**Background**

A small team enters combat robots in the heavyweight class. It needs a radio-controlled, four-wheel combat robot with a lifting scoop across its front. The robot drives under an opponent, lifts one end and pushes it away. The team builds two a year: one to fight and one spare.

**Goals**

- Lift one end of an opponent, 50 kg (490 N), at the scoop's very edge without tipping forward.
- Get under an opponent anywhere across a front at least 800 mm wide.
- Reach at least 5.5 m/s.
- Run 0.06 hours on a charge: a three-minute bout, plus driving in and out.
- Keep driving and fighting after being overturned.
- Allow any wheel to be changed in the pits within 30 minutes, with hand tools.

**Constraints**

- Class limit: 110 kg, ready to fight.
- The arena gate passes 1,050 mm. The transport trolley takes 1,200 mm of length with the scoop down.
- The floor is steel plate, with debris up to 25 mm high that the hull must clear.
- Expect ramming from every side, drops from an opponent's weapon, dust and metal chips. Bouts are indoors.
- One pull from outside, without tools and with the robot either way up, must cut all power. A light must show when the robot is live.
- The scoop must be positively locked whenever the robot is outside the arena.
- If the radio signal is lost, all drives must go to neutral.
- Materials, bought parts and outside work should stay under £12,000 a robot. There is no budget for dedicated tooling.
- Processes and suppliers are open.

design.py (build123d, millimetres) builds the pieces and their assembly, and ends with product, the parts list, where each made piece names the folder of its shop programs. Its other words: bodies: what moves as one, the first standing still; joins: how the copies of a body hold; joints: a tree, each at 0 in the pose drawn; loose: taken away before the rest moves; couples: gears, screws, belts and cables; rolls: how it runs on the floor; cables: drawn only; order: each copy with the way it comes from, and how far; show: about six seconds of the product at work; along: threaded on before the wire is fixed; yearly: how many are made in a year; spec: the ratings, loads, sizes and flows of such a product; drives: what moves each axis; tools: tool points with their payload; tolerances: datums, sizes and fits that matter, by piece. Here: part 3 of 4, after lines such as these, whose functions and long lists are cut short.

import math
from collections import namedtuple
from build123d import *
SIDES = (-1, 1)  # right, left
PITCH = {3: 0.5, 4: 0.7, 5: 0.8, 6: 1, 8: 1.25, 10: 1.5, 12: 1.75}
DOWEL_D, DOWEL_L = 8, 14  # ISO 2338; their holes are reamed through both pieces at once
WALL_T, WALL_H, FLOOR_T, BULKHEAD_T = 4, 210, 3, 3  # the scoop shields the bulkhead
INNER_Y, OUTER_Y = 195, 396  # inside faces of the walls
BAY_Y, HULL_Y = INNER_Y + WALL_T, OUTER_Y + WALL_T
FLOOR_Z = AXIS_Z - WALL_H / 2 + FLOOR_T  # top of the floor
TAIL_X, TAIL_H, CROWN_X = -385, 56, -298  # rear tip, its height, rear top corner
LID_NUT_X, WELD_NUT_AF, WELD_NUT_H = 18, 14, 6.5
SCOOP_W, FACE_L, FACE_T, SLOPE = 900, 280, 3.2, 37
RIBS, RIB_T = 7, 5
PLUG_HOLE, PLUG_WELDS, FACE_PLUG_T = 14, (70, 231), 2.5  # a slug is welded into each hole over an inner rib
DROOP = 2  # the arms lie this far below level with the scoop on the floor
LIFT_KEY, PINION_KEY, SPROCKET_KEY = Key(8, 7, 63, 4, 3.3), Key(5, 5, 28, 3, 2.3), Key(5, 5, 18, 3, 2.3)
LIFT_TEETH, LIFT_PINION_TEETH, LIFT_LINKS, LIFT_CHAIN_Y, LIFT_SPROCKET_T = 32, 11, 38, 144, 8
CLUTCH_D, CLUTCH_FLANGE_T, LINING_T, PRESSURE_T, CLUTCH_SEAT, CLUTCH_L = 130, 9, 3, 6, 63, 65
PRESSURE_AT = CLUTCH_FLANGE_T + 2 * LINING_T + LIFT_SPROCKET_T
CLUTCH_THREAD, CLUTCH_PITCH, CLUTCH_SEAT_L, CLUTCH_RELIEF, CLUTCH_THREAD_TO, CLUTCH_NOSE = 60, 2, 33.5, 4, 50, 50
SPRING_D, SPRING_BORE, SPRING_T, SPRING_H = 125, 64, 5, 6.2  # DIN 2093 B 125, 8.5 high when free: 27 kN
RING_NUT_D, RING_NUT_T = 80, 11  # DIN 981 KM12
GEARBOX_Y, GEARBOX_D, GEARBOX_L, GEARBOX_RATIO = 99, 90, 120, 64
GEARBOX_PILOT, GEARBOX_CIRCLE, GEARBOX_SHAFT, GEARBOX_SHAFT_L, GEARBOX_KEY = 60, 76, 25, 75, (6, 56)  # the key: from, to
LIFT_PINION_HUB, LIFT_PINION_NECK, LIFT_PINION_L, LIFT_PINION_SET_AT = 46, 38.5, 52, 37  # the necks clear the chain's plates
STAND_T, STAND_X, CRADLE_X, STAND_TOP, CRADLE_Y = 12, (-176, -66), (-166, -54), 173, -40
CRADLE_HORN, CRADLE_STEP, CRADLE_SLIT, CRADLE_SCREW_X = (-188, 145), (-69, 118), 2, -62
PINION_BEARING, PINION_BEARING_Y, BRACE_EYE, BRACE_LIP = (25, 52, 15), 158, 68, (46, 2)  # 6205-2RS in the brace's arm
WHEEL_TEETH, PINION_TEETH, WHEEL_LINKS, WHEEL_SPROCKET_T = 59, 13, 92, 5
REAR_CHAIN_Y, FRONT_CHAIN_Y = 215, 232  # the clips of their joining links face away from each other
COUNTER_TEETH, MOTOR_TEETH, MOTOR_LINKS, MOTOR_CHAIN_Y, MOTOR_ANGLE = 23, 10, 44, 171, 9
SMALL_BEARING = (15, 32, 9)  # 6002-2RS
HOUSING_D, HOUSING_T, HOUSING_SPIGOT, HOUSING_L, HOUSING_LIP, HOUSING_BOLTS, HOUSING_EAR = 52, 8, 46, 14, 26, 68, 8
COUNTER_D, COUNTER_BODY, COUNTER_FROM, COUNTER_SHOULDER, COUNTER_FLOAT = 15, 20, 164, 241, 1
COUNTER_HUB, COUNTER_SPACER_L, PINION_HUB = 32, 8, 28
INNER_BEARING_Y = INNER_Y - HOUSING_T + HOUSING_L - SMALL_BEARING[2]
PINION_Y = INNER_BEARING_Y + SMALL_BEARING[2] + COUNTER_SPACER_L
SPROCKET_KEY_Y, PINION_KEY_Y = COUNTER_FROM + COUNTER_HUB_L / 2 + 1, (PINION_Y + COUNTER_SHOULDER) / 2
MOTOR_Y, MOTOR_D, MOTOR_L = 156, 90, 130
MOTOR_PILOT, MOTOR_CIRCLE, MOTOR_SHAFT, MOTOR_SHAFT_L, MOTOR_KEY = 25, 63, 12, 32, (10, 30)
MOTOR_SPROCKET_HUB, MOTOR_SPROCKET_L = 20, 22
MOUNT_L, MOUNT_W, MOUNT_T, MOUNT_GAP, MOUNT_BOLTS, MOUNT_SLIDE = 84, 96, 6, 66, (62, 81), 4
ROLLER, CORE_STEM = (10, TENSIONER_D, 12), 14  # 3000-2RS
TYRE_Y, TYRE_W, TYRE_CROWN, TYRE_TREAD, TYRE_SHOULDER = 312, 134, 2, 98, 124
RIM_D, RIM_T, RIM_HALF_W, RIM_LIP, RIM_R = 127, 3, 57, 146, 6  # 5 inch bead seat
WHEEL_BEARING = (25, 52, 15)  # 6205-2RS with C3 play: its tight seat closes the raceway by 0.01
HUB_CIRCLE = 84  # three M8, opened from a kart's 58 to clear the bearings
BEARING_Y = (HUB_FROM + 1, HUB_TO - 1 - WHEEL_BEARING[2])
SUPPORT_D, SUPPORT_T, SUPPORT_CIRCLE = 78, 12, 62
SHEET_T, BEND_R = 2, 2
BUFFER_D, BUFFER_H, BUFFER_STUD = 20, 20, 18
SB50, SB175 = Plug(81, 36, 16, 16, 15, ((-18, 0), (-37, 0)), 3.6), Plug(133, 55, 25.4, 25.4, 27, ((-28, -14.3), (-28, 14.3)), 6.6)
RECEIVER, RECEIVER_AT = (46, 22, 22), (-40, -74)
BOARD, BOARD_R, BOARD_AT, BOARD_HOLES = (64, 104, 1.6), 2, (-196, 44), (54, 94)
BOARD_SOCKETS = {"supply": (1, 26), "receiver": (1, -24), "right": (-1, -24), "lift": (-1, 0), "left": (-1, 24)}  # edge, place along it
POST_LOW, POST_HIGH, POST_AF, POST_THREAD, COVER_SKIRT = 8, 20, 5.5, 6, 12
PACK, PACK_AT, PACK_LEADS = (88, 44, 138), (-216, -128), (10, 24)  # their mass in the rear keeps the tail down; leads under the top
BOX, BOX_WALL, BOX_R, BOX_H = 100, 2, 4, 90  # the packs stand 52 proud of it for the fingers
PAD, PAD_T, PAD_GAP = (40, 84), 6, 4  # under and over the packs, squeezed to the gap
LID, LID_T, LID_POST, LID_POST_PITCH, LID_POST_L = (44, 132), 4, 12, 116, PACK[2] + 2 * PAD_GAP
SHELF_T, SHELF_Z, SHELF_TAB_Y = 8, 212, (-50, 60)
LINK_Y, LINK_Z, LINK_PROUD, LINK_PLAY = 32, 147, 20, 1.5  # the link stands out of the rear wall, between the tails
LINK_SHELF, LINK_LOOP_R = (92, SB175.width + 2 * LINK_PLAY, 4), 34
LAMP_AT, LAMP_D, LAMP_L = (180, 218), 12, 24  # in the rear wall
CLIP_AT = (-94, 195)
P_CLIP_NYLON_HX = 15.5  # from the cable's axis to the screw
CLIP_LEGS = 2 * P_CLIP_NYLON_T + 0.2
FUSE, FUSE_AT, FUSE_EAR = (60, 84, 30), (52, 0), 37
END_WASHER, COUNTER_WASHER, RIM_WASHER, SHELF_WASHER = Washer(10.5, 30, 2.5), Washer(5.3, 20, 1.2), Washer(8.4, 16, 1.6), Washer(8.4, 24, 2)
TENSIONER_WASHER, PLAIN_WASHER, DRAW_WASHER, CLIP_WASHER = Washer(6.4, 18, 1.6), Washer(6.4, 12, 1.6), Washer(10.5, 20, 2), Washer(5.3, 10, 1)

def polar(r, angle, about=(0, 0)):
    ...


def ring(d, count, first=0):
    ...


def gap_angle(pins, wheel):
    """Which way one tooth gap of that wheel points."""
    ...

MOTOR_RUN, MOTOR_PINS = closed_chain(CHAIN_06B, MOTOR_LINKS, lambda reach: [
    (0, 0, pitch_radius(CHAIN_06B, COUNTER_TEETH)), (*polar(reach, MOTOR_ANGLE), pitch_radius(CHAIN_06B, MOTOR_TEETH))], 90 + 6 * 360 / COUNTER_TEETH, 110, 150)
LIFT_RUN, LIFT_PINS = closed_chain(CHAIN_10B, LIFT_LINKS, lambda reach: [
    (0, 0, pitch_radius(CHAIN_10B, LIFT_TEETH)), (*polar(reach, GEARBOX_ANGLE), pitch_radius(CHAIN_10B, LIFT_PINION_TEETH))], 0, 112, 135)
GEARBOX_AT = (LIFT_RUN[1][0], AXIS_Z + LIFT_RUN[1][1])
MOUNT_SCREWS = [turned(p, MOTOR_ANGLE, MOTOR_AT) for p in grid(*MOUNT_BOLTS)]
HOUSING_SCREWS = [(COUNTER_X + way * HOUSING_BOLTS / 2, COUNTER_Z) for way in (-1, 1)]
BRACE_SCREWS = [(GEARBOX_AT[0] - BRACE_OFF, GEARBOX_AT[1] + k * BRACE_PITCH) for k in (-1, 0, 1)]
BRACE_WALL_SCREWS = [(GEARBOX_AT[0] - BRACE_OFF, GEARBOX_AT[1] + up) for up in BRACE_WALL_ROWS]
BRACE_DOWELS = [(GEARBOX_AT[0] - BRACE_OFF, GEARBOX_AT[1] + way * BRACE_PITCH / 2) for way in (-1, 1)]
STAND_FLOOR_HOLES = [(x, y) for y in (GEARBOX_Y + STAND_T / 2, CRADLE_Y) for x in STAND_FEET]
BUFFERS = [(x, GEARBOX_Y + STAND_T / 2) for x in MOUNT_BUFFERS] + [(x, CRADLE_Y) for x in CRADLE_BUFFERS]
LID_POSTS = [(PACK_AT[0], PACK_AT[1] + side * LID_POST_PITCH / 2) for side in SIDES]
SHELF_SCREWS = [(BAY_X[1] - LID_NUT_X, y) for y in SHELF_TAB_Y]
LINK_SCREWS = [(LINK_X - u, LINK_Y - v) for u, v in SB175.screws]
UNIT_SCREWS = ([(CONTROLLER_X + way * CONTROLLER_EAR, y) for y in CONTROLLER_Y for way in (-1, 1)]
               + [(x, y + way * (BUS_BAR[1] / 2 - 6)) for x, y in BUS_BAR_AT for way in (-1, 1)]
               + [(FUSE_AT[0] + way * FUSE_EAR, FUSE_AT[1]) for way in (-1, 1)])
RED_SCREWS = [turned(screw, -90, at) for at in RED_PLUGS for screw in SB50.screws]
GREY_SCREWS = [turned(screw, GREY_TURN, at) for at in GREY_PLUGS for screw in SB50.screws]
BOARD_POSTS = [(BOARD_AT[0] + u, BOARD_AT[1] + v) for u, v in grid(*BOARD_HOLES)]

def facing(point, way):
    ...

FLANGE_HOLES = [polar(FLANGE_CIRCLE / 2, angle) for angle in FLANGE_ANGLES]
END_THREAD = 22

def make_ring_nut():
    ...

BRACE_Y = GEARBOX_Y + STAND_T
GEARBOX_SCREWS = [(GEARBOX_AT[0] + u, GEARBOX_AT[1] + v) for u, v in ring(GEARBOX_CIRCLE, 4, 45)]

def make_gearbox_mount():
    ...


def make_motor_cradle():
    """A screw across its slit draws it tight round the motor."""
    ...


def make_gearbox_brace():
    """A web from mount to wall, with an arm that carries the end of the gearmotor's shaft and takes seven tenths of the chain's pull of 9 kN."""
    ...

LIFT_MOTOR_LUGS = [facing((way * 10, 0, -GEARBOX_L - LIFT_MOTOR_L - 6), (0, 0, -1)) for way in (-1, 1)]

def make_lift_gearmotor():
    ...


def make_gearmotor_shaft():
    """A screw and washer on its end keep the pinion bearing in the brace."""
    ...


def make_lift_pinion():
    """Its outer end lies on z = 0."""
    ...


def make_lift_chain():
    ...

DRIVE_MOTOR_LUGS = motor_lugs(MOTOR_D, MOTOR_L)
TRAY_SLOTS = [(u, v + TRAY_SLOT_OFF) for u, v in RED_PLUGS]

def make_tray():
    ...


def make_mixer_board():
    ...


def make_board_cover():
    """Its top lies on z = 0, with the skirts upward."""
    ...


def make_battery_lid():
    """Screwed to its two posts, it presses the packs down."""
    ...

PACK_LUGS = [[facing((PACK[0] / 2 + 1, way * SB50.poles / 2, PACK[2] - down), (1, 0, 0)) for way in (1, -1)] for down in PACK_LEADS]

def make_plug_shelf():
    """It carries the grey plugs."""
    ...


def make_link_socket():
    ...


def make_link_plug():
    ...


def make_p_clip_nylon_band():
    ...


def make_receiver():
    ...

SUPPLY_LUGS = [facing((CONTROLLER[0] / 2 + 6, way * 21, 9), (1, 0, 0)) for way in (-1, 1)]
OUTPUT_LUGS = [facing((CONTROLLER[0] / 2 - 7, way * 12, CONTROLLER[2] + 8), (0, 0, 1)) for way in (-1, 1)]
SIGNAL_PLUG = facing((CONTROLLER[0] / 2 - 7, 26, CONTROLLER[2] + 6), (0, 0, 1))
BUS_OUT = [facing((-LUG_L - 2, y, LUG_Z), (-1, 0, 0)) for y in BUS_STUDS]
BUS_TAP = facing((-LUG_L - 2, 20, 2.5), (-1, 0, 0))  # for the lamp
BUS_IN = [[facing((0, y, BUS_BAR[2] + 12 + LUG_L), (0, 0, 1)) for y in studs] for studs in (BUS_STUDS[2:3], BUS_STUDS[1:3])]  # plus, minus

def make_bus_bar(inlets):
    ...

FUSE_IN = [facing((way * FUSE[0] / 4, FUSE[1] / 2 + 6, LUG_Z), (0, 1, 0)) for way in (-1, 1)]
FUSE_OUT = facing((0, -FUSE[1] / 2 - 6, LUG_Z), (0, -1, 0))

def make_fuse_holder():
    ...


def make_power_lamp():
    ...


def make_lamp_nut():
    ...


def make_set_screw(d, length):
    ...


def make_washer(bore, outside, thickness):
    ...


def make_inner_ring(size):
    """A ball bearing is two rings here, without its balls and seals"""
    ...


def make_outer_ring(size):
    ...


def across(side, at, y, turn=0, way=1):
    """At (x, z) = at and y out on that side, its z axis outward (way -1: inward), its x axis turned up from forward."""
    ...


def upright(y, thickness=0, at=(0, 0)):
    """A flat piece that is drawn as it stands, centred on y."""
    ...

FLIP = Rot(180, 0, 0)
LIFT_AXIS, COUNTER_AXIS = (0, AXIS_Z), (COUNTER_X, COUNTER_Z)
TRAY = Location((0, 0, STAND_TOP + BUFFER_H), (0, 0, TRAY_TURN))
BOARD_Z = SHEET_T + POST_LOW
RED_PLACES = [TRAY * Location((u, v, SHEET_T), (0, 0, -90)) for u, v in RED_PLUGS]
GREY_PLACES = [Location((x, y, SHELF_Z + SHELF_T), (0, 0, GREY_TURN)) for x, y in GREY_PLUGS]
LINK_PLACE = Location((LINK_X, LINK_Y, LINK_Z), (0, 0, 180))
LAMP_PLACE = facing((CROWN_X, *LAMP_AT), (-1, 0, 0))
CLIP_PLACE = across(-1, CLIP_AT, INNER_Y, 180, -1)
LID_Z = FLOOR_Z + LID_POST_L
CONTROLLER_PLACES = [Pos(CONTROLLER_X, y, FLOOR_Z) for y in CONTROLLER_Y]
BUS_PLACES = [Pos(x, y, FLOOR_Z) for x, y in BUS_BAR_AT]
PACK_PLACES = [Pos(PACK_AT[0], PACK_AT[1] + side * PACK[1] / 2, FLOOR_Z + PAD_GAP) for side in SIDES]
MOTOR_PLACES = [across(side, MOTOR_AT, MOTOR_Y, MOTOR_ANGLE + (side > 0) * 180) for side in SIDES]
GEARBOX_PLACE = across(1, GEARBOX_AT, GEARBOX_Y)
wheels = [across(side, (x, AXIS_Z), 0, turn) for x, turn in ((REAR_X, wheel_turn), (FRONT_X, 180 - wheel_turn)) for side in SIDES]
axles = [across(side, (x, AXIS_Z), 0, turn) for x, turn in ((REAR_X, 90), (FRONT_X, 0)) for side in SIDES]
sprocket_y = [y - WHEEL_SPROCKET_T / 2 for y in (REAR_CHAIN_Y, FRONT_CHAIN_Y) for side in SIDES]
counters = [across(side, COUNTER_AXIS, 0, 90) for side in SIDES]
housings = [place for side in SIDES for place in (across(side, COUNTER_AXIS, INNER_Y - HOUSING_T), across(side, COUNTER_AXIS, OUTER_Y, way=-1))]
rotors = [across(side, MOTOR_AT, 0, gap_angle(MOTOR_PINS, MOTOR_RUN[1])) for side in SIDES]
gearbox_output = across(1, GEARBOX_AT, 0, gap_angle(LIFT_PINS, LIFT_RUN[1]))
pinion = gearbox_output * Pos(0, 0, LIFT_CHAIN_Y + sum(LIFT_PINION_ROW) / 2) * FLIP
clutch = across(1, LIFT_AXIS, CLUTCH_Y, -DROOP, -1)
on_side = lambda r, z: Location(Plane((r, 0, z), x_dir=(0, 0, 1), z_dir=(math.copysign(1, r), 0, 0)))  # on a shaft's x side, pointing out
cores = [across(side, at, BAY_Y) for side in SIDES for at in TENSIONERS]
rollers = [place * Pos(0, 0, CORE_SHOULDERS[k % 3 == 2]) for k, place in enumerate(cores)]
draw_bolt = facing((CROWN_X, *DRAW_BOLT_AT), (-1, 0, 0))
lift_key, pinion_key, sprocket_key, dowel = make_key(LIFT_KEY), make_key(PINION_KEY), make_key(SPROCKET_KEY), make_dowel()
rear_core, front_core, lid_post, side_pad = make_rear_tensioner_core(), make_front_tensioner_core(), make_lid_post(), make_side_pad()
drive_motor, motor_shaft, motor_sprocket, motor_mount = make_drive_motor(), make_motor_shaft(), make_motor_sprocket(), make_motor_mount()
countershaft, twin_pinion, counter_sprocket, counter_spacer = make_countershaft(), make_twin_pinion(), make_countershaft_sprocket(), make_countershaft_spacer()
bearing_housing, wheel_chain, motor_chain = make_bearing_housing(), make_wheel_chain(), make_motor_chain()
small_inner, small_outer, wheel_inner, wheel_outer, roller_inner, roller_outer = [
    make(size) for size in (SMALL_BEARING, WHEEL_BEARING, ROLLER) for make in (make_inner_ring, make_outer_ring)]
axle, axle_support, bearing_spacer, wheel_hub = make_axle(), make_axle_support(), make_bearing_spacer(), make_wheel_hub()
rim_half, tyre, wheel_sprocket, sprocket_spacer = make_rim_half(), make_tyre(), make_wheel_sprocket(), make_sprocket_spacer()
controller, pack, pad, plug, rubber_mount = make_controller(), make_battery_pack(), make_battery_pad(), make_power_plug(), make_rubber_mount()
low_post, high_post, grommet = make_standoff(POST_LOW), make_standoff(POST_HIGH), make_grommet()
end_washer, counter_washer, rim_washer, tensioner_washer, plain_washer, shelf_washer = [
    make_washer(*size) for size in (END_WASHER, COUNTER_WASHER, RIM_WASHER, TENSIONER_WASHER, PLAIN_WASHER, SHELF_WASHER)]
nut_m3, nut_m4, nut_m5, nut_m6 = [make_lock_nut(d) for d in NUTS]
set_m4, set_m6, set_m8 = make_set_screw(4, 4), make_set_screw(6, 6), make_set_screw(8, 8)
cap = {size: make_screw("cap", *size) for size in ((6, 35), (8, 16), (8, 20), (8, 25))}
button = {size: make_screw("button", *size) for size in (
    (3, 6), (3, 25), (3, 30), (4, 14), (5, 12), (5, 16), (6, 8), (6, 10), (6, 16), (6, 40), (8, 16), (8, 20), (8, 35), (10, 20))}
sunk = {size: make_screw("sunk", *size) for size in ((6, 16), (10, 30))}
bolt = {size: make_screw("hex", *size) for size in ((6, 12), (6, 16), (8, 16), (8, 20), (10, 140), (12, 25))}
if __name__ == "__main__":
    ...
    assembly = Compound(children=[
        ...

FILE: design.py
        clutch * Pos(0, 0, PRESSURE_AT + PRESSURE_T + SPRING_H) * make_ring_nut(),  # Ring nut, thread lock-1
        upright(LIFT_CHAIN_Y, at=LIFT_AXIS) * make_lift_chain(),  # Lift chain-1

        upright(GEARBOX_Y + STAND_T / 2, STAND_T) * make_gearbox_mount(),  # Gearbox mount-1
        upright(CRADLE_Y, STAND_T) * make_motor_cradle(),  # Motor cradle-1
        Pos(CRADLE_SCREW_X, CRADLE_Y, CRADLE_STEP[1]) * cap[6, 35],  # Cradle screw, thread lock-1
        GEARBOX_PLACE * make_lift_gearmotor(),  # Lift gearmotor-1
        gearbox_output * Pos(0, 0, GEARBOX_Y) * make_gearmotor_shaft(),  # Gearmotor shaft-1
        pinion * make_lift_pinion(),  # Lift pinion-1
        pinion * on_side(-GEARBOX_SHAFT / 2 - 10, LIFT_PINION_SET_AT) * make_set_screw(6, 10),  # Pinion screw, thread lock-1
        *[across(1, at, BRACE_Y) * cap[8, 25] for at in GEARBOX_SCREWS],  # Gearbox screw, thread lock
        across(1, GEARBOX_AT, BRACE_Y) * make_gearbox_brace(),  # Gearbox brace-1
        *[across(1, at, BRACE_Y - DOWEL_L / 2) * dowel for at in BRACE_DOWELS],  # Dowel
        *[across(1, at, GEARBOX_Y, way=-1) * cap[8, 25] for at in BRACE_SCREWS],  # Gearbox screw, thread lock
        across(1, GEARBOX_AT, PINION_BEARING_Y) * make_inner_ring(PINION_BEARING),  # Pinion bearing inner ring-1
        across(1, GEARBOX_AT, PINION_BEARING_Y) * make_outer_ring(PINION_BEARING),  # Pinion bearing outer ring-1
        gearbox_output * Pos(0, 0, GEARBOX_Y + GEARBOX_SHAFT_L) * end_washer,  # End washer-3
        gearbox_output * Pos(0, 0, GEARBOX_Y + GEARBOX_SHAFT_L + END_WASHER.t) * button[10, 20],  # End screw, thread lock-3
        *[across(1, at, BAY_Y) * rim_washer for at in BRACE_WALL_SCREWS],  # Brace washer
        *[across(1, at, BAY_Y + RIM_WASHER.t) * bolt[8, 20] for at in BRACE_WALL_SCREWS],  # Brace screw, thread lock
        *[Pos(x, y, FLOOR_Z - FLOOR_T) * FLIP * plain_washer for x, y in STAND_FLOOR_HOLES],  # Stand washer
        *[Pos(x, y, FLOOR_Z - FLOOR_T - PLAIN_WASHER.t) * FLIP * button[6, 16] for x, y in STAND_FLOOR_HOLES],  # Stand screw, thread lock
        draw_bolt * make_washer(*DRAW_WASHER),  # Draw washer-1
        draw_bolt * Pos(0, 0, DRAW_WASHER.t) * bolt[10, 140],  # Draw bolt, thread lock-1

        *[place * motor_mount for place in MOTOR_PLACES],  # Motor mount
        *[place * drive_motor for place in MOTOR_PLACES],  # Drive motor
        *[place * Pos(x, y, MOUNT_T) * sunk[6, 16] for place in MOTOR_PLACES for x, y in ring(MOTOR_CIRCLE, 4, 45)],  # Motor screw, thread lock
        *[across(side, at, BAY_Y) * plain_washer for side in SIDES for at in MOUNT_SCREWS],  # Mount washer
        *[across(side, at, BAY_Y + PLAIN_WASHER.t) * bolt[6, 16] for side in SIDES for at in MOUNT_SCREWS],  # Mount screw, thread lock
        *[place * Pos(0, 0, MOTOR_Y) * motor_shaft for place in rotors],  # Motor shaft
        *[place * Pos(0, 0, MOTOR_CHAIN_Y) * motor_sprocket for place in rotors],  # Motor sprocket
        *[place * on_side(-MOTOR_SHAFT / 2 - 4, MOTOR_CHAIN_Y + MOTOR_SPROCKET_L / 2) * set_m4 for place in rotors],  # Motor sprocket screw, thread lock
        *[upright(side * MOTOR_CHAIN_Y, at=COUNTER_AXIS) * motor_chain for side in SIDES],  # Motor chain
        *[place * countershaft for place in counters],  # Countershaft
        *[place * on_side(way * (COUNTER_D / 2 - SPROCKET_KEY.shaft), SPROCKET_KEY_Y) * sprocket_key for place in counters for way in (-1, 1)],  # Countershaft key
        *[place * on_side(COUNTER_D / 2 - PINION_KEY.shaft, PINION_KEY_Y) * pinion_key for place in counters],  # Twin pinion key
        *[place * Pos(0, 0, PINION_Y) * twin_pinion for place in counters],  # Twin pinion
        *[place * Pos(0, 0, COUNTER_FROM) * counter_sprocket for place in counters],  # Countershaft sprocket
        *[place * Pos(0, 0, y - COUNTER_SPACER_L) * counter_spacer for place in counters for y in (INNER_BEARING_Y, PINION_Y)],  # Countershaft spacer
        *[place * Pos(0, 0, COUNTER_FROM) * FLIP * counter_washer for place in counters],  # Countershaft washer
        *[place * Pos(0, 0, COUNTER_FROM - COUNTER_WASHER.t) * FLIP * button[5, 12] for place in counters],  # Countershaft screw, thread lock
        *[place * bearing_housing for place in housings],  # Bearing housing
        *[place * Pos(0, 0, HOUSING_L - SMALL_BEARING[2]) * small_inner for place in housings],  # Countershaft bearing inner ring
        *[place * Pos(0, 0, HOUSING_L - SMALL_BEARING[2]) * small_outer for place in housings],  # Countershaft bearing outer ring
        *[across(side, at, y) * bolt[6, 12] for side in SIDES for y in (BAY_Y, HULL_Y) for at in HOUSING_SCREWS],  # Housing bolt, thread lock
        *[upright(side * y, at=COUNTER_AXIS) * Rot(0, flip, 0) * wheel_chain for y, flip in ((REAR_CHAIN_Y, 0), (FRONT_CHAIN_Y, 180)) for side in SIDES],  # Wheel chain
        *[place * rear_core for place in cores[:2] + cores[3:5]],  # Rear tensioner core
        *[place * front_core for place in cores[2::3]],  # Front tensioner core
        *[place * roller_inner for place in rollers],  # Tensioner bearing inner ring
        *[place * roller_outer for place in rollers],  # Tensioner bearing outer ring
        *[place * Pos(0, 0, ROLLER[2]) * plain_washer for place in rollers],  # Roller washer
        *[place * Pos(0, 0, ROLLER[2] + PLAIN_WASHER.t) * button[6, 10] for place in rollers],  # Tensioner screw, thread lock
        *[place * FLIP * Pos(0, 0, WALL_T) * tensioner_washer for place in cores],  # Tensioner washer
        *[place * FLIP * Pos(0, 0, WALL_T + TENSIONER_WASHER.t) * bolt[6, 16] for place in cores],  # Tensioner bolt, thread lock

        *[place * axle for place in axles],  # Axle
        *[place * axle_support for place in axles],  # Axle support
        *[place * Pos(0, 0, OUTER_Y - 0.3) * sunk[10, 30] for place in axles],  # Axle end screw, thread lock
        *[place * Pos(0, 0, INNER_Y) * FLIP * bolt[12, 25] for place in axles],  # Axle bolt, thread lock
        *[place * Pos(x, y, HULL_Y) * cap[8, 16] for place in axles for x, y in ring(SUPPORT_CIRCLE, 2)],  # Support screw, thread lock
        *[place * Pos(0, 0, BEARING_Y[0] + WHEEL_BEARING[2]) * bearing_spacer for place in axles],  # Bearing spacer
        *[place * Pos(0, 0, y) * wheel_inner for place in axles for y in BEARING_Y],  # Wheel bearing inner ring
        *[place * Pos(0, 0, y) * wheel_outer for place in wheels for y in BEARING_Y],  # Wheel bearing outer ring
        *[place * wheel_hub for place in wheels],  # Wheel hub
        *[place * Pos(0, 0, TYRE_Y) * Rot(flip, 0, 0) * rim_half for place in wheels for flip in (180, 0)],  # Rim half
        *[place * Pos(0, 0, TYRE_Y) * tyre for place in wheels],  # Tyre
        *[place * Pos(x, y, TYRE_Y + RIM_T) * rim_washer for place in wheels for x, y in ring(HUB_CIRCLE, 3)],  # Rim washer
        *[place * Pos(x, y, TYRE_Y + RIM_T + RIM_WASHER.t) * cap[8, 20] for place in wheels for x, y in ring(HUB_CIRCLE, 3)],  # Rim screw, thread lock
        *[place * Pos(0, 0, y) * wheel_sprocket for place, y in zip(wheels, sprocket_y)],  # Wheel sprocket
        *[place * Pos(0, 0, sprocket_y[0] + WHEEL_SPROCKET_T) * sprocket_spacer for place in wheels[:2]],  # Sprocket spacer
        *[place * Pos(x, y, sprocket_y[0]) * FLIP * button[8, 35] for place in wheels[:2] for x, y in ring(HUB_CIRCLE, 3)],  # Rear sprocket screw, thread lock
        *[place * Pos(x, y, sprocket_y[2]) * FLIP * button[8, 16] for place in wheels[2:] for x, y in ring(HUB_CIRCLE, 3)],  # Front sprocket screw, thread lock

        *[place * controller for place in CONTROLLER_PLACES],  # Speed controller
        BUS_PLACES[0] * make_bus_bar(BUS_IN[0]),  # Plus bus bar-1
        BUS_PLACES[1] * make_bus_bar(BUS_IN[1]),  # Minus bus bar-1
        Pos(*FUSE_AT, FLOOR_Z) * make_fuse_holder(),  # Main fuse-1
        *[Pos(x, y, FLOOR_Z - FLOOR_T) * FLIP * button[4, 14] for x, y in UNIT_SCREWS],  # Unit screw
        *[Pos(x, y, FLOOR_Z + 4) * nut_m4 for x, y in UNIT_SCREWS],  # Unit nut
        *[Pos(x, y, STAND_TOP) * rubber_mount for x, y in BUFFERS],  # Rubber mount
        TRAY * make_tray(),  # Tray-1

        *[TRAY * Pos(u, v) * grommet for u, v in TRAY_SLOTS],  # Grommet
        *[Pos(x, y, STAND_TOP + BUFFER_H + SHEET_T) * button[6, 8] for x, y in BUFFERS],  # Tray screw, thread lock
        *[place * plug for place in RED_PLACES],  # Red plug
        *[TRAY * Pos(u, v, SHEET_T + SB50.height - 1) * button[3, 25] for u, v in RED_SCREWS],  # Plug screw
        *[TRAY * Pos(u, v, 0) * FLIP * nut_m3 for u, v in RED_SCREWS],  # Plug nut
        TRAY * Pos(*RECEIVER_AT, SHEET_T) * make_receiver(),  # Radio receiver-1
        *[TRAY * Pos(u, v, SHEET_T) * low_post for u, v in BOARD_POSTS],  # Board standoff
        *[TRAY * Pos(u, v, 0) * FLIP * nut_m3 for u, v in BOARD_POSTS],  # Standoff nut
        TRAY * Pos(*BOARD_AT, BOARD_Z) * make_mixer_board(),  # Mixer board-1
        *[TRAY * Pos(u, v, BOARD_Z + BOARD[2]) * high_post for u, v in BOARD_POSTS],  # Cover standoff
        TRAY * Pos(*BOARD_AT, BOARD_Z + BOARD[2] + POST_HIGH + SHEET_T) * FLIP * make_board_cover(),  # Board cover-1
        *[TRAY * Pos(u, v, BOARD_Z + BOARD[2] + POST_HIGH + SHEET_T) * button[3, 6] for u, v in BOARD_POSTS],  # Cover screw, thread lock
        *[Pos(*PACK_AT, z) * pad for z in (FLOOR_Z, LID_Z - PAD_T)],  # Battery pad
        *[Location((*PACK_AT, FLOOR_Z + BOX_H / 2), (0, 0, turn)) * Pos(0, BOX / 2 - BOX_WALL) * Rot(90, 0, 0) * side_pad for turn in range(0, 360, 90)],  # Side pad
        *[place * pack for place in PACK_PLACES],  # Battery pack
        *[Pos(x, y, FLOOR_Z) * lid_post for x, y in LID_POSTS],  # Lid post
        *[Pos(x, y, FLOOR_Z - FLOOR_T) * FLIP * button[6, 16] for x, y in LID_POSTS],  # Post screw, thread lock
        Pos(*PACK_AT, LID_Z) * make_battery_lid(),  # Battery lid-1
        *[Pos(x, y, LID_Z + LID_T) * button[6, 16] for x, y in LID_POSTS],  # Lid screw, thread lock
        Pos(0, 0, SHELF_Z) * make_plug_shelf(),  # Plug shelf-1
        *[Pos(x, y, SHELF_Z + SHELF_T) * shelf_washer for x, y in SHELF_SCREWS],  # Shelf washer
        *[Pos(x, y, SHELF_Z + SHELF_T + SHELF_WASHER.t) * button[8, 20] for x, y in SHELF_SCREWS],  # Shelf screw, thread lock
        *[place * plug for place in GREY_PLACES],  # Grey plug
        *[Pos(x, y, SHELF_Z + SHELF_T + SB50.height - 1) * button[3, 30] for x, y in GREY_SCREWS],  # Grey plug screw
        *[Pos(x, y, SHELF_Z) * FLIP * nut_m3 for x, y in GREY_SCREWS],  # Plug nut
        CLIP_PLACE * Pos(-P_CLIP_NYLON_HX, 0) * make_p_clip_nylon_band(),  # Cable clip-1
        across(-1, CLIP_AT, BAY_Y) * button[5, 16],  # Clip screw-1
        CLIP_PLACE * Pos(0, 0, CLIP_LEGS) * make_washer(*CLIP_WASHER),  # Clip washer-1
        CLIP_PLACE * Pos(0, 0, CLIP_LEGS + CLIP_WASHER.t) * nut_m5,  # Clip nut-1
        LINK_PLACE * make_link_socket(),  # Link socket-1
        LINK_PLACE * make_link_plug(),  # Removable link-1
        *[Pos(x, y, LINK_Z + SB175.height) * button[6, 40] for x, y in LINK_SCREWS],  # Link screw
        *[Pos(x, y, LINK_Z - LINK_SHELF[2]) * FLIP * nut_m6 for x, y in LINK_SCREWS],  # Link nut
        LAMP_PLACE * make_power_lamp(),  # Power lamp-1
        LAMP_PLACE * FLIP * Pos(0, 0, WALL_T) * make_lamp_nut(),  # Lamp nut-1
    ])


# Pieces

def made(name, material, finish):
    return name, {"folder": name.lower().replace(" ", "_"), "material": material, "finish": finish}


def bought(name, sold_as, finish="zinc steel", **more):
    return name, {"bought": sold_as, "finish": finish, **more}


def thread(d, start, end, male=False, pitch=None):
    return {"male": male, "d": d, "pitch": pitch or PITCH[d], "from": list(start), "to": list(end)}


WEAR, S355, ALLOY, C45, BLOCK, SHEET = "wear steel 450 HB", "structural steel S355", "alloy steel 42CrMo4", "steel C45", "aluminium 6061-T6", "aluminium 5052-H32"
MILD, BRONZE, HARD_PLATE, ACETAL, FOAM = "mild steel S235", "phosphor bronze", "aluminium 7075-T6", "acetal (POM)", "foam"
SCALE, RUSSET, TUBE_GREY, BLACK = "#38373a steel", "#6b5f60 steel", "#6c6e74 steel", "blackened steel"
DRIVE_MOTOR = "brushed permanent-magnet DC motor 48 V, 2.5 kW peak, 4900 rpm, 4 N m rated, 19 N m stall, with suppressor"
GEARMOTOR = "planetary gear motor 90 mm, 64:1, brushed 48 V, 2 kW peak, 76 rpm, 150 N m rated, 300 N m peak, 3 kN radial, long shaft 25 x 75 with tapped end, with suppressor"
LINK = "removable link: two-pole connector pair SB175, 280 A, blue"
LAMP = "panel indicator lamp 12 mm, LED, 48 V DC, amber"

PIECES = dict([
    *[made(name, WEAR, SCALE) for name in ("Floor", "Rear wall", "Cross wall", "Inner wall", "Outer wall")],
    made("Lid tab", MILD, TUBE_GREY), *[made(name, S355, SCALE) for name in ("Link shelf", "Battery box", "Battery lid")],
    made("Scoop face", WEAR, RUSSET), made("Scoop lip", WEAR, "#5c5654 steel"), made("Face plug", S355, "#85838c steel"),
    *[made(name, S355, "#453e3e steel") for name in ("Scoop rib", "End rib")],
    *[made(name, S355, TUBE_GREY) for name in ("Arm tube", "Fork tube", "Arm cap")],
    *[made(name, S355, "steel") for name in ("Arm flange", "Hub disc", "Hub boss")],
    made("Lift shaft", ALLOY, "#74757c steel"), *[made(name, ALLOY, "steel") for name in ("Clutch hub", "Lift pinion", "Axle", "Countershaft")],
    *[made(name, C45, "steel") for name in ("Shaft collar", "Twin pinion", "Countershaft sprocket", "Countershaft spacer", "Rear tensioner core", "Front tensioner core")],
    made("Pressure plate", S355, "steel"), made("Lift sprocket", WEAR, SCALE),
    *[made(name, BRONZE, "bronze") for name in ("Inner bush", "Outer bush", "Thrust washer", "Hub washer")],
    *[made(name, BLOCK, "aluminium") for name in ("Inner bush housing", "Gearbox mount", "Motor cradle", "Gearbox brace", "Motor mount", "Lid post",
                                                  "Bearing housing", "Axle support", "Bearing spacer", "Wheel hub", "Sprocket spacer")],
    made("Outer bush housing", BLOCK, "#38373a anodised aluminium"), made("Wheel sprocket", HARD_PLATE, "aluminium"),
    *[made(name, SHEET, "aluminium") for name in ("Rim half", "Tray", "Board cover")],
    made("Plug shelf", ACETAL, "black plastic"),
    made("Battery pad", FOAM, "black foam"), made("Side pad", FOAM, "black foam"), made("Mixer board", "FR4", "green"),

    bought("Tyre", "kart slick tyre 11 x 5.00-5, foam-filled", "#2c2e33 rubber", material="rubber", grams=1900),
    bought("Drive motor", DRIVE_MOTOR, "#a9abb2 paint", material="steel", grams=3450, threads=[thread(6, (x, y, 0), (x, y, -12)) for x, y in ring(MOTOR_CIRCLE, 4, 45)]),
    bought("Motor shaft", DRIVE_MOTOR, "steel", material="steel", grams=50),
    bought("Lift gearmotor", GEARMOTOR, "black paint", material="steel", grams=6600, threads=[thread(8, (x, y, 0), (x, y, -16)) for x, y in ring(GEARBOX_CIRCLE, 4, 45)]),
    bought("Gearmotor shaft", GEARMOTOR, "steel", material="steel", grams=370,
           threads=[thread(10, (0, 0, GEARBOX_SHAFT_L), (0, 0, GEARBOX_SHAFT_L - END_THREAD))]),
    bought("Motor sprocket", "sprocket 06B-1, 10 teeth, hardened, bore 12, keyway 4", BLACK, material=C45,
           threads=[thread(4, (-MOTOR_SPROCKET_HUB / 2, 0, MOTOR_SPROCKET_L / 2), (-MOTOR_SHAFT / 2, 0, MOTOR_SPROCKET_L / 2))]),
    bought("Lift chain", f"roller chain 10B-1, simplex, {LIFT_LINKS} pitches", BLACK, material="steel", grams=570),
    bought("Wheel chain", f"roller chain 06B-1, simplex, {WHEEL_LINKS} pitches", "nickel", material="steel", grams=360),
    bought("Motor chain", f"roller chain 06B-1, simplex, {MOTOR_LINKS} pitches", "nickel", material="steel", grams=170),
    bought("Clutch lining", "friction disc 128 x 64 x 3, moulded lining", "dark grey plastic", material="bakelite", grams=55),
    bought("Disc spring", "disc spring 125 x 64 x 5 to DIN 2093 B, 8.5 high when free, pressed to 6.2, 27 kN", "grey steel", material="spring steel", grams=355),
    bought("Ring nut, thread lock", "slotted lock nut DIN 981 KM12, M60x2", "steel", material="steel",
           threads=[thread(CLUTCH_THREAD, (0, 0, 0), (0, 0, RING_NUT_T), pitch=CLUTCH_PITCH)]),
    bought("Lift key", "parallel key DIN6885 A 8 x 7 x 63, steel C45", "steel", material=C45),
    bought("Countershaft key", "parallel key DIN6885 A 5 x 5 x 18, steel C45", "steel", material=C45),
    bought("Twin pinion key", "parallel key DIN6885 A 5 x 5 x 28, steel C45", "steel", material=C45),
    bought("Dowel", "ISO2338 8x14", "steel"),
    bought("Locking pin", "ball lock pin 12 x 25, round handle, stainless, 62 kN double shear", "red paint", material="stainless steel 304", grams=60),
    *[bought(f"{name} bearing {ring_name} ring", f"BEARING {number}", "steel")
      for name, number in (("Wheel", 6205), ("Pinion", 6205), ("Countershaft", 6002)) for ring_name in ("inner", "outer")],
    *[bought(f"Tensioner bearing {ring_name} ring", "double-row ball bearing 3000-2RS, 10 x 26 x 12, sealed", "steel", material="bearing steel 100Cr6", grams=grams)
      for ring_name, grams in (("inner", 8), ("outer", 14))],
    bought("Weld nut", "hexagon weld nut DIN 929 M8, unplated", TUBE_GREY, material=MILD, threads=[thread(8, (0, 0, 0), (0, 0, WELD_NUT_H))]),
    *[bought(name, f"large or penny washer {size}, zinc steel", material=MILD) for name, size in (
        ("End washer", "ISO7093 M10, 30 x 2.5"), ("Tensioner washer", "ISO7093 M6, 18 x 1.6"), ("Shelf washer", "ISO7093 M8, 24 x 2"),
        ("Countershaft washer", "M5, 20 x 1.2"))],
    *[bought(name, size, BLACK) for name, size in (
        ("Flange screw, thread lock", "ISO7380 M6x10"), ("Support screw, thread lock", "ISO4762 M8x16"), ("Rim screw, thread lock", "ISO4762 M8x20"),
        ("Gearbox screw, thread lock", "ISO4762 M8x25"), ("Motor screw, thread lock", "ISO10642 M6x16"), ("Cradle screw, thread lock", "ISO4762 M6x35"),
        ("Axle end screw, thread lock", "ISO10642 M10x30"), ("Collar screw, thread lock", "ISO4026 M6x6"), ("Pinion screw, thread lock", "ISO4026 M6x10"),
        ("Clutch screw, thread lock", "ISO4026 M8x10"), ("Hub screw, thread lock", "ISO4026 M8x8"), ("Motor sprocket screw, thread lock", "ISO4026 M4x4"),
        ("Clip screw", "ISO7380 M5x16"))],
    *[bought(name, size) for name, size in (
        ("End screw, thread lock", "ISO7380 M10x20"), ("Brace screw, thread lock", "ISO4017 M8x20"), ("Stand screw, thread lock", "ISO7380 M6x16"),
        ("Front sprocket screw, thread lock", "ISO7380 M8x16"), ("Rear sprocket screw, thread lock", "ISO7380 M8x35"),
        ("Mount screw, thread lock", "ISO4017 M6x16"), ("Tensioner screw, thread lock", "ISO7380 M6x10"), ("Tray screw, thread lock", "ISO7380 M6x8"),
        ("Countershaft screw, thread lock", "ISO7380 M5x12"), ("Cover screw, thread lock", "ISO7380 M3x6"),
        ("Post screw, thread lock", "ISO7380 M6x16"), ("Lid screw, thread lock", "ISO7380 M6x16"), ("Shelf screw, thread lock", "ISO7380 M8x20"),
        ("Link screw", "ISO7380 M6x40"), ("Unit screw", "ISO7380 M4x14"), ("Plug screw", "ISO7380 M3x25"), ("Grey plug screw", "ISO7380 M3x30"),
        ("Housing bolt, thread lock", "ISO4017 M6x12"), ("Outer housing bolt, thread lock", "ISO4017 M6x16"), ("Tensioner bolt, thread lock", "ISO4017 M6x16"),
        ("Inner housing bolt, thread lock", "ISO4017 M8x16"), ("Axle bolt, thread lock", "ISO4017 M12x25"), ("Draw bolt, thread lock", "ISO4017 M10x140"),
        ("Rim washer", "ISO7089 M8"), ("Brace washer", "ISO7089 M8"), ("Draw washer", "ISO7089 M10"), ("Clip washer", "ISO7089 M5"),
        ("Stand washer", "ISO7089 M6"), ("Mount washer", "ISO7089 M6"), ("Roller washer", "ISO7089 M6"),
        ("Link nut", "ISO7040 M6"), ("Clip nut", "ISO7040 M5"), ("Unit nut", "ISO10511 M4"), ("Plug nut", "ISO10511 M3"), ("Standoff nut", "ISO10511 M3"))],

    bought("Battery pack", "hard-case lithium-polymer battery pack 12S, 44.4 V, 4 Ah, 50C, as two 6S halves, each with its power and balance lead",
           "black plastic", material="ABS", grams=1200),
    bought("Speed controller", "reversing speed controller for a brushed motor, 12 to 60 V, 120 A, 300 A peak, with low-voltage cut-off, fan and guard",
           "black plastic", material="aluminium", grams=230),
    bought("Plus bus bar", "bus bar 250 A, four M8 studs, one with a 5 A fuse, and a tap with a 1 A fuse, with crimp lugs", "red plastic", material="PA6", grams=140),
    bought("Minus bus bar", "bus bar 250 A, four M8 studs and a tap, with crimp lugs", "black plastic", material="PA6", grams=140),
    bought("Main fuse", "two bolt-down fuses 100 A, 58 V, in a twin holder with a common outlet", "black plastic", material="PA6", grams=190),
    bought("Red plug", "two-pole connector pair SB50, 120 A, red", "#e8454c plastic", material="PC", grams=90),
    bought("Grey plug", "two-pole connector pair SB50, 120 A, grey", "#d9dce2 plastic", material="PC", grams=90),
    *[bought(name, LINK, "#2f5fb0 plastic", material="PC", grams=150) for name in ("Link socket", "Removable link")],
    bought("Cable clip", "nylon P-clip 15 mm, 12 wide, M5, black", "black plastic", material="PA6", grams=1.57),
    bought("Radio receiver", "radio receiver 2.4 GHz, 6 channels, 5 V, with failsafe", "#2468c8 plastic", material="ABS", grams=18),
    bought("Power lamp", LAMP, "yellow plastic", material="PC", grams=12, threads=[thread(LAMP_D, (0, 0, 0), (0, 0, -LAMP_L), True, 1)]),
    bought("Grommet", "oblong rubber grommet for a 33 x 29 slot in 2 mm sheet", "black rubber", material="rubber"),
    bought("Lamp nut", LAMP, "nickel", material="brass", threads=[thread(LAMP_D, (0, 0, 0), (0, 0, 2.5), pitch=1)]),
    bought("Rubber mount", "rubber buffer mount 20 x 20 M6, stud 18 mm and tapped hole", "black rubber", material="rubber", grams=20,
           threads=[thread(6, (0, 0, 0), (0, 0, -BUFFER_STUD), True), thread(6, (0, 0, BUFFER_H), (0, 0, BUFFER_H - 7))]),
    *[bought(name, f"male-female hexagon standoff M3 x {length} + 6, 5.5 across flats, brass", "brass", material="brass",
             threads=[thread(3, (0, 0, -0.75), (0, 0, -POST_THREAD), True), thread(3, (0, 0, length), (0, 0, length - POST_THREAD))])
      for name, length in (("Board standoff", POST_LOW), ("Cover standoff", POST_HIGH))],
])


# Bodies, joins and order

def nth(name, k, each=1):
    """The copies of a piece that belong to the k-th side or wheel."""
    return [f"{name}-{k * each + i + 1}" for i in range(each)]


def every(name, count):
    return nth(name, 0, count)


def put(copies, way=(0, 0, 1), travel=60):
    return {"put": copies, "from": list(way), "travel": travel}


def steer(copies, *moves):
    """The moves lead from its place outward."""
    return {"put": copies, "path": [list(move) for move in moves]}


def group(name, first, *steps):
    return {"group": name, "steps": [{"put": first}, *steps]}


def bearing(name, k):
    return nth(f"{name} bearing inner ring", k) + nth(f"{name} bearing outer ring", k)


def hinge(name, at, y, way=1):
    return {"name": name, "type": "hinge", "on": "frame", "moves": name, "at": [at[0], y, at[1]], "axis": [0, way, 0]}


def sprocket_screws(k):
    return nth("Rear sprocket screw, thread lock", k, 3) if k < 2 else nth("Front sprocket screw, thread lock", k - 2, 3)


def radial(angle):
    x, z = polar(1, angle)
    return (x, 0, z)


def key_pair(k):
    return [put([key], radial(angle - DROOP), 20) for key, angle in zip(nth("Lift key", k, 2), (180, 0))]


SIDE_NAMES = ("right", "left")
WHEEL_NAMES = [f"{side} {end} wheel" for end in ("rear", "front") for side in SIDE_NAMES]
UP, DOWN, AHEAD, BACK, LEFT, RIGHT = (0, 0, 1), (0, 0, -1), (1, 0, 0), (-1, 0, 0), (0, 1, 0), (0, -1, 0)
OUT, IN = (RIGHT, LEFT), (LEFT, RIGHT)
ROLLER_NAMES = [f"{side} {place} roller" for side in SIDE_NAMES for place in ("rear", "guide", "front")]
CROSS_COPIES = ["Rear wall-1", "Cross wall-1"]
TAB_WALLS = CROSS_COPIES[:1] * 2 + CROSS_COPIES[1:] * 4
PLUG_COPIES = every("Face plug", len(PLUG_WELDS) * (RIBS - 2))
RIB_COPIES = every("Scoop rib", RIBS - 2) + every("End rib", 2)

BODIES = {
    "frame": [],
    # The lift sprocket is held only by the linings, and slips at 750 N m as the ring nut sets it; here it turns with the shaft
    "lift": [copy for name, count in (
        ("Scoop face", 1), ("Scoop lip", 1), ("Scoop rib", RIBS - 2), ("End rib", 2), ("Arm tube", 2), ("Arm cap", 2), ("Fork tube", 4), ("Arm flange", 2),
        ("Hub disc", 2), ("Hub boss", 2), ("Flange screw, thread lock", 2 * len(FLANGE_HOLES)), ("End washer", 2), ("End screw, thread lock", 2),
        ("Face plug", len(PLUG_COPIES)), ("Dowel", 4), ("Hub screw, thread lock", 2), ("Lift shaft", 1), ("Lift key", 6), ("Shaft collar", 2), ("Collar screw, thread lock", 2),
        ("Clutch hub", 1), ("Clutch screw, thread lock", 1), ("Clutch lining", 2), ("Lift sprocket", 1), ("Pressure plate", 1), ("Disc spring", 1), ("Ring nut, thread lock", 1))
        for copy in every(name, count)],
    "lift pinion": ["Gearmotor shaft-1", "Lift pinion-1", "Pinion screw, thread lock-1", "Pinion bearing inner ring-1", "End washer-3", "End screw, thread lock-3"],
    "locking pin": ["Locking pin-1"],
    **{name: nth("Tensioner bearing outer ring", k) for k, name in enumerate(ROLLER_NAMES)},
    **{name: nth("Wheel hub", k) + nth("Wheel bearing outer ring", k, 2) + nth("Rim half", k, 2) + nth("Tyre", k)
       + nth("Rim washer", k, 3) + nth("Rim screw, thread lock", k, 3) + nth("Wheel sprocket", k) + sprocket_screws(k)
       + (nth("Sprocket spacer", k) if k < 2 else []) for k, name in enumerate(WHEEL_NAMES)},
    **{f"{side} countershaft": [copy for name, each in (
        ("Countershaft", 1), ("Countershaft key", 2), ("Twin pinion key", 1), ("Twin pinion", 1), ("Countershaft sprocket", 1), ("Countershaft spacer", 2), ("Countershaft washer", 1),
        ("Countershaft screw, thread lock", 1), ("Countershaft bearing inner ring", 2)) for copy in nth(name, k, each)] for k, side in enumerate(SIDE_NAMES)},
    **{f"{side} motor": nth("Motor shaft", k) + nth("Motor sprocket", k) + nth("Motor sprocket screw, thread lock", k) for k, side in enumerate(SIDE_NAMES)},
}

# All welds are MIG fillets, plugs and slots.
JOINS = [
    *[["Floor-1", other, "weld"] for other in CROSS_COPIES + every("Inner wall", 2) + every("Outer wall", 2) + ["Battery box-1"]],
    *[[cross, inner, "weld"] for cross in CROSS_COPIES for inner in every("Inner wall", 2)],
    *[[f"Lid tab-{k}", other, "weld"] for k, wall in enumerate(TAB_WALLS, 1) for other in (wall, f"Weld nut-{k}")],
    ["Link shelf-1", "Rear wall-1", "weld"],
    *[[plug, other, "weld"] for k, plug in enumerate(PLUG_COPIES) for other in ("Scoop face-1", RIB_COPIES[k // len(PLUG_WELDS)])],
    ["Scoop face-1", "Scoop lip-1", "weld"],
    *[[rib, plate, "weld"] for rib in RIB_COPIES for plate in ("Scoop face-1", "Scoop lip-1")],
    *[[f"Arm tube-{k + 1}", other, "weld"] for k in (0, 1) for other in nth("End rib", k) + nth("Arm cap", k) + nth("Fork tube", k, 2)],
    *[[f"Arm flange-{k + 1}", fork, "weld"] for k in (0, 1) for fork in nth("Fork tube", k, 2)],
    *[[f"Hub disc-{k}", f"Hub boss-{k}", "weld"] for k in (1, 2)],
    *[[f"{name} bush-{k}", f"{name} bush housing-{k}", "press"] for name in ("Inner", "Outer") for k in (1, 2)],
    *[[dowel, seat, "press"] for k, seat in enumerate(("Hub disc-1", "Hub disc-2", "Gearbox mount-1")) for dowel in nth("Dowel", k, 2)],
    ["Pinion bearing outer ring-1", "Gearbox brace-1", "press"],
    ["Motor cradle-1", "Lift gearmotor-1", "clamp"],
    *[[f"Countershaft bearing outer ring-{k}", f"Bearing housing-{k}", "press"] for k in range(1, 5)],
    *[[outer, f"Wheel hub-{k + 1}", "press"] for k in range(4) for outer in nth("Wheel bearing outer ring", k, 2)],
    *[[rim, f"Tyre-{k + 1}", "press"] for k in range(4) for rim in nth("Rim half", k, 2)],  # the beads grip their seats, and the rim screws squeeze them
    *[[pad, "Battery box-1", "glue"] for pad in every("Side pad", 4)],
    ["Battery pad-1", "Floor-1", "glue"], ["Battery pad-2", "Battery lid-1", "glue"],
    ["Radio receiver-1", "Tray-1", "glue"],  # a pad of foam tape lies between them
]

ORDER = [{"put": ["Floor-1"]}, put(CROSS_COPIES, UP, 20)]
for k in (0, 1):
    ORDER += [put(nth("Inner wall", k), OUT[k], 210), put(nth("Outer wall", k), UP, 20)]
ORDER += [put(["Link shelf-1"], AHEAD, 20), put(["Battery box-1"], UP, 220)]
for k in range(len(TAB_WALLS)):
    ORDER += [group(f"tab {k + 1}", nth("Lid tab", k), put(nth("Weld nut", k), DOWN, 40)), put([f"@tab {k + 1}"], UP, 70)]

for k, side in enumerate(SIDE_NAMES):
    inner, outer = 2 * k, 2 * k + 1
    ORDER += [
        group(f"{side} outer bearing", nth("Bearing housing", outer), put(bearing("Countershaft", outer), IN[k], 20)),
        put([f"@{side} outer bearing"], UP, 200), put(nth("Housing bolt, thread lock", outer, 2), OUT[k], 20),
        group(f"{side} inner bearing", nth("Bearing housing", inner), put(bearing("Countershaft", inner), OUT[k], 20)),
        group(f"{side} countershaft", nth("Countershaft", k), put(nth("Twin pinion key", k), UP, 20), put(nth("Twin pinion", k), IN[k], 80),
              put(nth("Countershaft spacer", outer), IN[k]), put([f"@{side} inner bearing"], IN[k]), put(nth("Countershaft spacer", inner), IN[k]),
              put(nth("Countershaft key", inner), DOWN, 20), put(nth("Countershaft key", outer), UP, 20)),
        steer([f"@{side} countershaft"], (0, 200 * IN[k][1], 0), (0, 0, 200)), put(nth("Housing bolt, thread lock", inner, 2), OUT[k], 20),
        put(nth("Countershaft sprocket", k), IN[k], 30), put(nth("Countershaft washer", k), IN[k], 20), put(nth("Countershaft screw, thread lock", k), IN[k], 20),
        group(f"{side} motor", nth("Drive motor", k) + nth("Motor shaft", k), put(nth("Motor mount", k), OUT[k]), put(nth("Motor screw, thread lock", k, 4), OUT[k]),
              put(nth("Motor sprocket", k), OUT[k]), put(nth("Motor sprocket screw, thread lock", k), radial(gap_angle(MOTOR_PINS, MOTOR_RUN[1]) + 180), 10)),
        put([f"@{side} motor"], UP, 220), put(nth("Mount washer", k, 4), OUT[k], 10), put(nth("Mount screw, thread lock", k, 4), OUT[k], 20),
        {"put": nth("Motor chain", k), "in_place": "threaded"},
        put(nth("Rear tensioner core", k, 2) + nth("Front tensioner core", k), OUT[k], 20), put(nth("Tensioner washer", k, 3), IN[k], 10),
        put(nth("Tensioner bolt, thread lock", k, 3), IN[k], 20), *[put(bearing("Tensioner", 3 * k + i), OUT[k], 25) for i in range(3)],
        put(nth("Roller washer", k, 3), OUT[k], 10), put(nth("Tensioner screw, thread lock", k, 3), OUT[k], 20),
    ]

ORDER += [
    steer(every("Speed controller", 3), (0, 0, 20), (110, 0, 0), (0, 0, 200)), put(["Main fuse-1", "Plus bus bar-1", "Minus bus bar-1"], UP, 220),
    put(every("Unit screw", len(UNIT_SCREWS)), DOWN, 20), steer(every("Unit nut", 6), (0, 0, 50), (130, 0, 0), (0, 0, 200)),
    put(every("Unit nut", len(UNIT_SCREWS))[6:], UP, 220),
    put(every("Lid post", 2), UP, 220), put(every("Post screw, thread lock", 2), DOWN, 20),
    put(["Link socket-1"], UP, 120), put(every("Link screw", 2), UP, 120), steer(every("Link nut", 2), (0, 0, -20), (100, 0, 0), (0, 0, 150)),
    put(["Power lamp-1"], BACK, 40), put(["Lamp nut-1"], AHEAD, 30),
    put(["Cable clip-1"], LEFT, 20), put(["Clip screw-1"], RIGHT, 20), put(["Clip washer-1"], LEFT, 20), put(["Clip nut-1"], LEFT, 20),
    group("brace", ["Gearbox brace-1"], put(bearing("Pinion", 0), LEFT, 40)),
    group("gearmotor", ["Lift gearmotor-1", "Gearmotor shaft-1"], put(["Gearbox mount-1"], LEFT, 90), put(every("Gearbox screw, thread lock", 4), LEFT, 30),
          put(["Lift pinion-1"], LEFT, 80), put(["Pinion screw, thread lock-1"], radial(gap_angle(LIFT_PINS, LIFT_RUN[1]) + 180), 10),
          put(nth("Dowel", 2, 2), LEFT, 20), put(["@brace"], LEFT, 70), put(every("Gearbox screw, thread lock", 7)[4:], RIGHT, 30),
          put(["End washer-3"], LEFT, 30), put(["End screw, thread lock-3"], LEFT, 50),
          put(["Motor cradle-1"], RIGHT, 140), put(["Cradle screw, thread lock-1"], UP, 40)),
    steer(["@gearmotor"], (0, -8, 0), (0, 0, 220)), put(every("Brace washer", 3), LEFT, 10), put(every("Brace screw, thread lock", 3), LEFT, 25),
    put(every("Stand washer", 6), DOWN, 10), put(every("Stand screw, thread lock", 6), DOWN, 20),
    put(["Draw washer-1"], BACK, 10), put(["Draw bolt, thread lock-1"], BACK, 150),
    group("clutch", ["Clutch hub-1"], put(["Clutch lining-1"], RIGHT), put(["Lift sprocket-1"], RIGHT), put(["Clutch lining-2"], RIGHT),
          put(["Pressure plate-1"], RIGHT), put(["Disc spring-1"], RIGHT), put(["Ring nut, thread lock-1"], RIGHT)),
    *[group(f"{name} bush {k + 1}".lower(), nth(f"{name} bush housing", k), put(nth(f"{name} bush", k), IN[k], 25)) for name in ("Inner", "Outer") for k in (0, 1)],
    group("lift shaft", ["Lift shaft-1"], *key_pair(2), put(["@clutch"], LEFT, 320),
          put(["Clutch screw, thread lock-1"], radial(90 - DROOP), 20),
          *[step for k in (0, 1) for step in (
              put([f"@inner bush {k + 1}"], OUT[k], 230), put(nth("Thrust washer", k), OUT[k], 210), put(nth("Shaft collar", k), OUT[k], 210),
              put(nth("Collar screw, thread lock", k), UP, 20), *key_pair(k), put([f"@outer bush {k + 1}"], OUT[k], 40))]),
    put(["@lift shaft"], UP, 220), {"put": ["Lift chain-1"], "in_place": "threaded"},
]
for k in (0, 1):
    ORDER += [put(nth("Inner housing bolt, thread lock", k, 4), OUT[k], 20), put(nth("Outer housing bolt, thread lock", k, 4), OUT[k], 25),
              group(f"hub {k + 1}", nth("Hub boss", k), put(nth("Hub disc", k), OUT[k], 20), put(nth("Hub washer", k), IN[k], 80)), put([f"@hub {k + 1}"], OUT[k], 80),
              put(nth("End washer", k), OUT[k], 20), put(nth("End screw, thread lock", k), OUT[k], 30), put(nth("Hub screw, thread lock", k), radial(-DROOP), 20)]

for k, name in enumerate(WHEEL_NAMES):
    out, inward = OUT[k % 2], IN[k % 2]
    ORDER += [
        group(f"tyre {k + 1}", nth("Tyre", k), put(nth("Rim half", 2 * k), inward, 90), put(nth("Rim half", 2 * k + 1), out, 90)),
        group(name, nth("Wheel hub", k), put(bearing("Wheel", 2 * k), inward, 25), put(nth("Bearing spacer", k), out, 130), put(bearing("Wheel", 2 * k + 1), out, 25),
              *([put(nth("Sprocket spacer", k), inward, 30)] if k < 2 else []), put(nth("Wheel sprocket", k), inward, 30), put(sprocket_screws(k), inward, 40),
              put([f"@tyre {k + 1}"], out, 120), put(nth("Rim washer", k, 3), out, 90), put(nth("Rim screw, thread lock", k, 3), out, 90),
              put(nth("Axle", k), inward, 190), put(nth("Axle support", k), out), put(nth("Axle end screw, thread lock", k), out, 40)),
        put([f"@{name}"], UP, 260), put(nth("Axle bolt, thread lock", k), inward, 30), put(nth("Support screw, thread lock", k, 2), out, 20),
        {"put": nth("Wheel chain", k), "in_place": "threaded"},
    ]

ORDER += [
    group("scoop", ["Scoop face-1"], put(RIB_COPIES, radial(270 - SLOPE), 20), put(["Scoop lip-1"]), put(PLUG_COPIES, radial(90 - SLOPE), 20),
          *[step for k in (0, 1) for step in (
              put(nth("Arm cap", k), OUT[k], 40), put(nth("Arm tube", k), OUT[k], 40), put(nth("Fork tube", k, 2), OUT[k], 40), put(nth("Arm flange", k), IN[k], 40))]),
    put(["@scoop"], AHEAD, 520), *[put(nth("Flange screw, thread lock", k, len(FLANGE_HOLES)), OUT[k], 70) for k in (0, 1)],
    *[put(nth("Dowel", k, 2), OUT[k], 70) for k in (0, 1)], put(["Locking pin-1"], LEFT, 70),

    put(every("Rubber mount", 4), UP, 80),
    group("tray", ["Tray-1"], put(every("Grommet", len(TRAY_SLOTS)), UP, 15), put(every("Red plug", 4)), put(every("Plug screw", 8)), put(every("Plug nut", 8), DOWN, 20),
          put(["Radio receiver-1"]), put(every("Board standoff", 4)), put(every("Standoff nut", 4), DOWN, 20)),
    put(["@tray"]), put(every("Tray screw, thread lock", 4), UP, 20), put(["Mixer board-1"]), put(every("Cover standoff", 4)),
    put(["Board cover-1"]), put(every("Cover screw, thread lock", 4), UP, 20),
    group("shelf", ["Plug shelf-1"], put(every("Grey plug", 3)), put(every("Grey plug screw", 6)), put(every("Plug nut", 14)[8:], DOWN, 20)),
    put(["@shelf"]), put(every("Shelf washer", 2), UP, 40), put(every("Shelf screw, thread lock", 2), UP, 30),
    put(["Battery pad-1"], UP, 220), put(every("Side pad", 4), UP, 220), put(["Battery pack-1"], UP, 220), put(["Battery pack-2"], UP, 220),
    group("lid", ["Battery lid-1"], put(["Battery pad-2"], DOWN, 20)), put(["@lid"], UP, 80), put(every("Lid screw, thread lock", 2), UP, 80),
    put(["Removable link-1"], BACK, 90),  # last of all, in the arena; then the locking pin is drawn
]


# Wiring

def poles(size, place, end):
    """Plus and minus at one end of a connector pair."""
    return [place * facing((end * size.length / 2, way * size.poles / 2, size.height / 2), (end, 0, 0)) for way in (-1, 1)]


def socket(name, beside=0):
    edge, along = BOARD_SOCKETS[name]
    return TRAY * Pos(*BOARD_AT, BOARD_Z) * facing((edge * (BOARD[0] / 2 - 3), along + beside, BOARD[2] + 3), (edge, 0, 0))


def cable(kind, points, headings):
    return {"d": kind[0], "finish": kind[1], "through": [["frame", [round(v, 2) for v in p], [round(v, 3) for v in h]] for p, h in zip(points, headings)]}


def lead(kind, start, end, *way):
    """A cable from one terminal to another, through the points of its way."""
    points = [start.position, *map(Vector, way), end.position]
    runs = [(b - a).normalized() for a, b in zip(points, points[1:])]
    headings = [start.z_axis.direction, *[(a + b).normalized() for a, b in zip(runs, runs[1:])], -end.z_axis.direction]
    return cable(kind, points, headings)


def link_bridge():
    """It joins the link's two poles, and is the loop that the link is pulled by."""
    swing = math.degrees(math.acos((LINK_LOOP_R + SB175.poles / 2) / (2 * LINK_LOOP_R)))
    centre = (SB175.length / 2 + polar(2 * LINK_LOOP_R, swing)[1], 0)
    bow = [LINK_PLACE * facing((*polar(LINK_LOOP_R, angle, centre), SB175.height / 2), (*polar(1, angle + 90), 0)) for angle in [(90 + swing) * k / 3 for k in range(-3, 4)]]
    start, end = link_loop
    return cable(MAIN, [place.position for place in (start, *bow, end)], [place.z_axis.direction for place in (start, *bow)] + [-end.z_axis.direction])


RED, DARK = (6.5, "#e8454c rubber"), (6.5, "black rubber")  # silicone, 10 mm2
MAIN = (10, RED[1])  # 25 mm2, through the link
PACK_RED, PACK_DARK = (6.2, RED[1]), (6.2, DARK[1])  # 8 mm2
THIN_RED, THIN_DARK = (2.4, RED[1]), (2.4, DARK[1])  # 0.75 mm2; they go through a grommet of the tray, which keeps them off the lift chain
LAMP_WHITE, LAMP_DARK = (1.6, "white rubber"), (1.6, DARK[1])  # 0.25 mm2, along the floor under the gearmotor
SIGNAL = (2.5, "#c98a5a plastic")  # ribbon, cores of 0.25 mm2
pack_out = [[place * lug for lug in half] for place in PACK_PLACES[::-1] for half in PACK_LUGS]
red_in, red_out = [[poles(SB50, place, end) for place in RED_PLACES] for end in (1, -1)]
grey_in, grey_out = [[poles(SB50, place, end) for place in GREY_PLACES] for end in (-1, 1)]
link_socket, link_loop = [poles(SB175, LINK_PLACE, end) for end in (-1, 1)]
*fuse_in, fuse_out = [Pos(*FUSE_AT, FLOOR_Z) * lug for lug in (*FUSE_IN, FUSE_OUT)]
(plus_in, plus_out), (minus_in, minus_out) = [[[place * lug for lug in side] for side in (inlets, BUS_OUT)] for place, inlets in zip(BUS_PLACES, BUS_IN)]
supply, output, signal = [[[place * lug for lug in side] for place in CONTROLLER_PLACES] for side in (SUPPLY_LUGS, OUTPUT_LUGS, [SIGNAL_PLUG])]
right_motor, left_motor = [[place * lug for lug in DRIVE_MOTOR_LUGS] for place in MOTOR_PLACES]
lift_motor = [GEARBOX_PLACE * lug for lug in LIFT_MOTOR_LUGS]
receiver_out = TRAY * facing((RECEIVER_AT[0] - RECEIVER[0] / 2 + 6, RECEIVER_AT[1], SHEET_T + RECEIVER[2]), UP)
lamp_in = [facing((CROWN_X + LAMP_L, LAMP_AT[0] + way * 2.5, LAMP_AT[1]), AHEAD) for way in (-1, 1)]
lamp_out = [place * BUS_TAP for place in BUS_PLACES]

# 44.4 V rail: two packs in parallel (200 A each). Each: its two halves > two red plugs (120 A), jumpered in series > its own 100 A fuse.
#   Both fuses > removable link (280 A) > plus bar (250 A); the packs' minus goes straight to the minus bar.
#   80 A as a bout's mean, 150 A with all wheels spinning, 250 A for seconds when it pushes with 50 kg lifted, 330 A for a fraction of a second from rest.
#   The link is the stop: pulled from behind, either way up, it cuts drives, lift, board and lamp. It fits no other plug, and red doesn't fit grey.
#   The packs have no protection board; they are charged outside, on a balance charger, and go in equally charged.
#   Controller 1 > grey plug 1 > right motor, controller 3 > grey plug 3 > left motor: 43 A rated, 75 A at wheel slip, 110 A with 50 kg lifted, limited to 150 A.
#   Controller 2 > grey plug 2 > lift motor: 30 A rated, 58 A at clutch slip. Each controller feeds its own fan and brakes its motor.
#   5 A fuse on the plus bar > mixer board. 1 A fuse on the plus bar > lamp, 20 mA: it stays lit if the board fails.
# 5 V rail: the board's converter, 0.6 A > receiver (0.1 A) and mixer. Four channels come from the receiver; one signal lead goes to each controller.
# There are no brakes, encoders or sensors: the locking pin holds the scoop while the link is handled, and whenever the robot is out of the arena.
CABLES = [
    lead(PACK_RED, pack_out[0][0], red_in[0][0], (-150, -96, 182), (-149, -94, 212), (-179, -97, 229), (-218, -91, 216)),
    lead(PACK_DARK, pack_out[0][1], red_in[0][1], (-143, -118, 180), (-136, -125, 207), (-159, -125, 229), (-193, -110, 223)),
    lead(PACK_RED, pack_out[1][0], red_in[1][0], (-146, -96, 172), (-147, -79, 204), (-155, -59, 212)),
    lead(PACK_DARK, pack_out[1][1], red_in[1][1], (-142, -109, 171), (-135, -88, 194), (-140, -59, 203)),
    lead(PACK_RED, pack_out[2][0], red_in[2][0], (-136, -104, 210), (-140, -73, 228), (-134, -42, 220)),
    lead(PACK_DARK, pack_out[2][1], red_in[2][1], (-129, -134, 182), (-112, -92, 198), (-103, -51, 203)),
    lead(PACK_RED, pack_out[3][0], red_in[3][0], (-132, -119, 181), (-114, -85, 205), (-92, -54, 209)),
    lead(PACK_DARK, pack_out[3][1], red_in[3][1], (-132, -126, 186), (-111, -95, 207), (-97, -71, 205), (-88, -51, 202)),
    lead(PACK_RED, red_out[0][0], red_out[1][1], (-191, 46, 189), (-171, 52, 167), (-152, 58, 159), (-136, 68, 162), (-121, 74, 179), (-116, 66, 196)),
    lead(PACK_RED, red_out[2][0], red_out[3][1], (-81, 90, 194), (-65, 95, 161), (-46, 93, 155), (-28, 90, 166), (-23, 80, 193)),
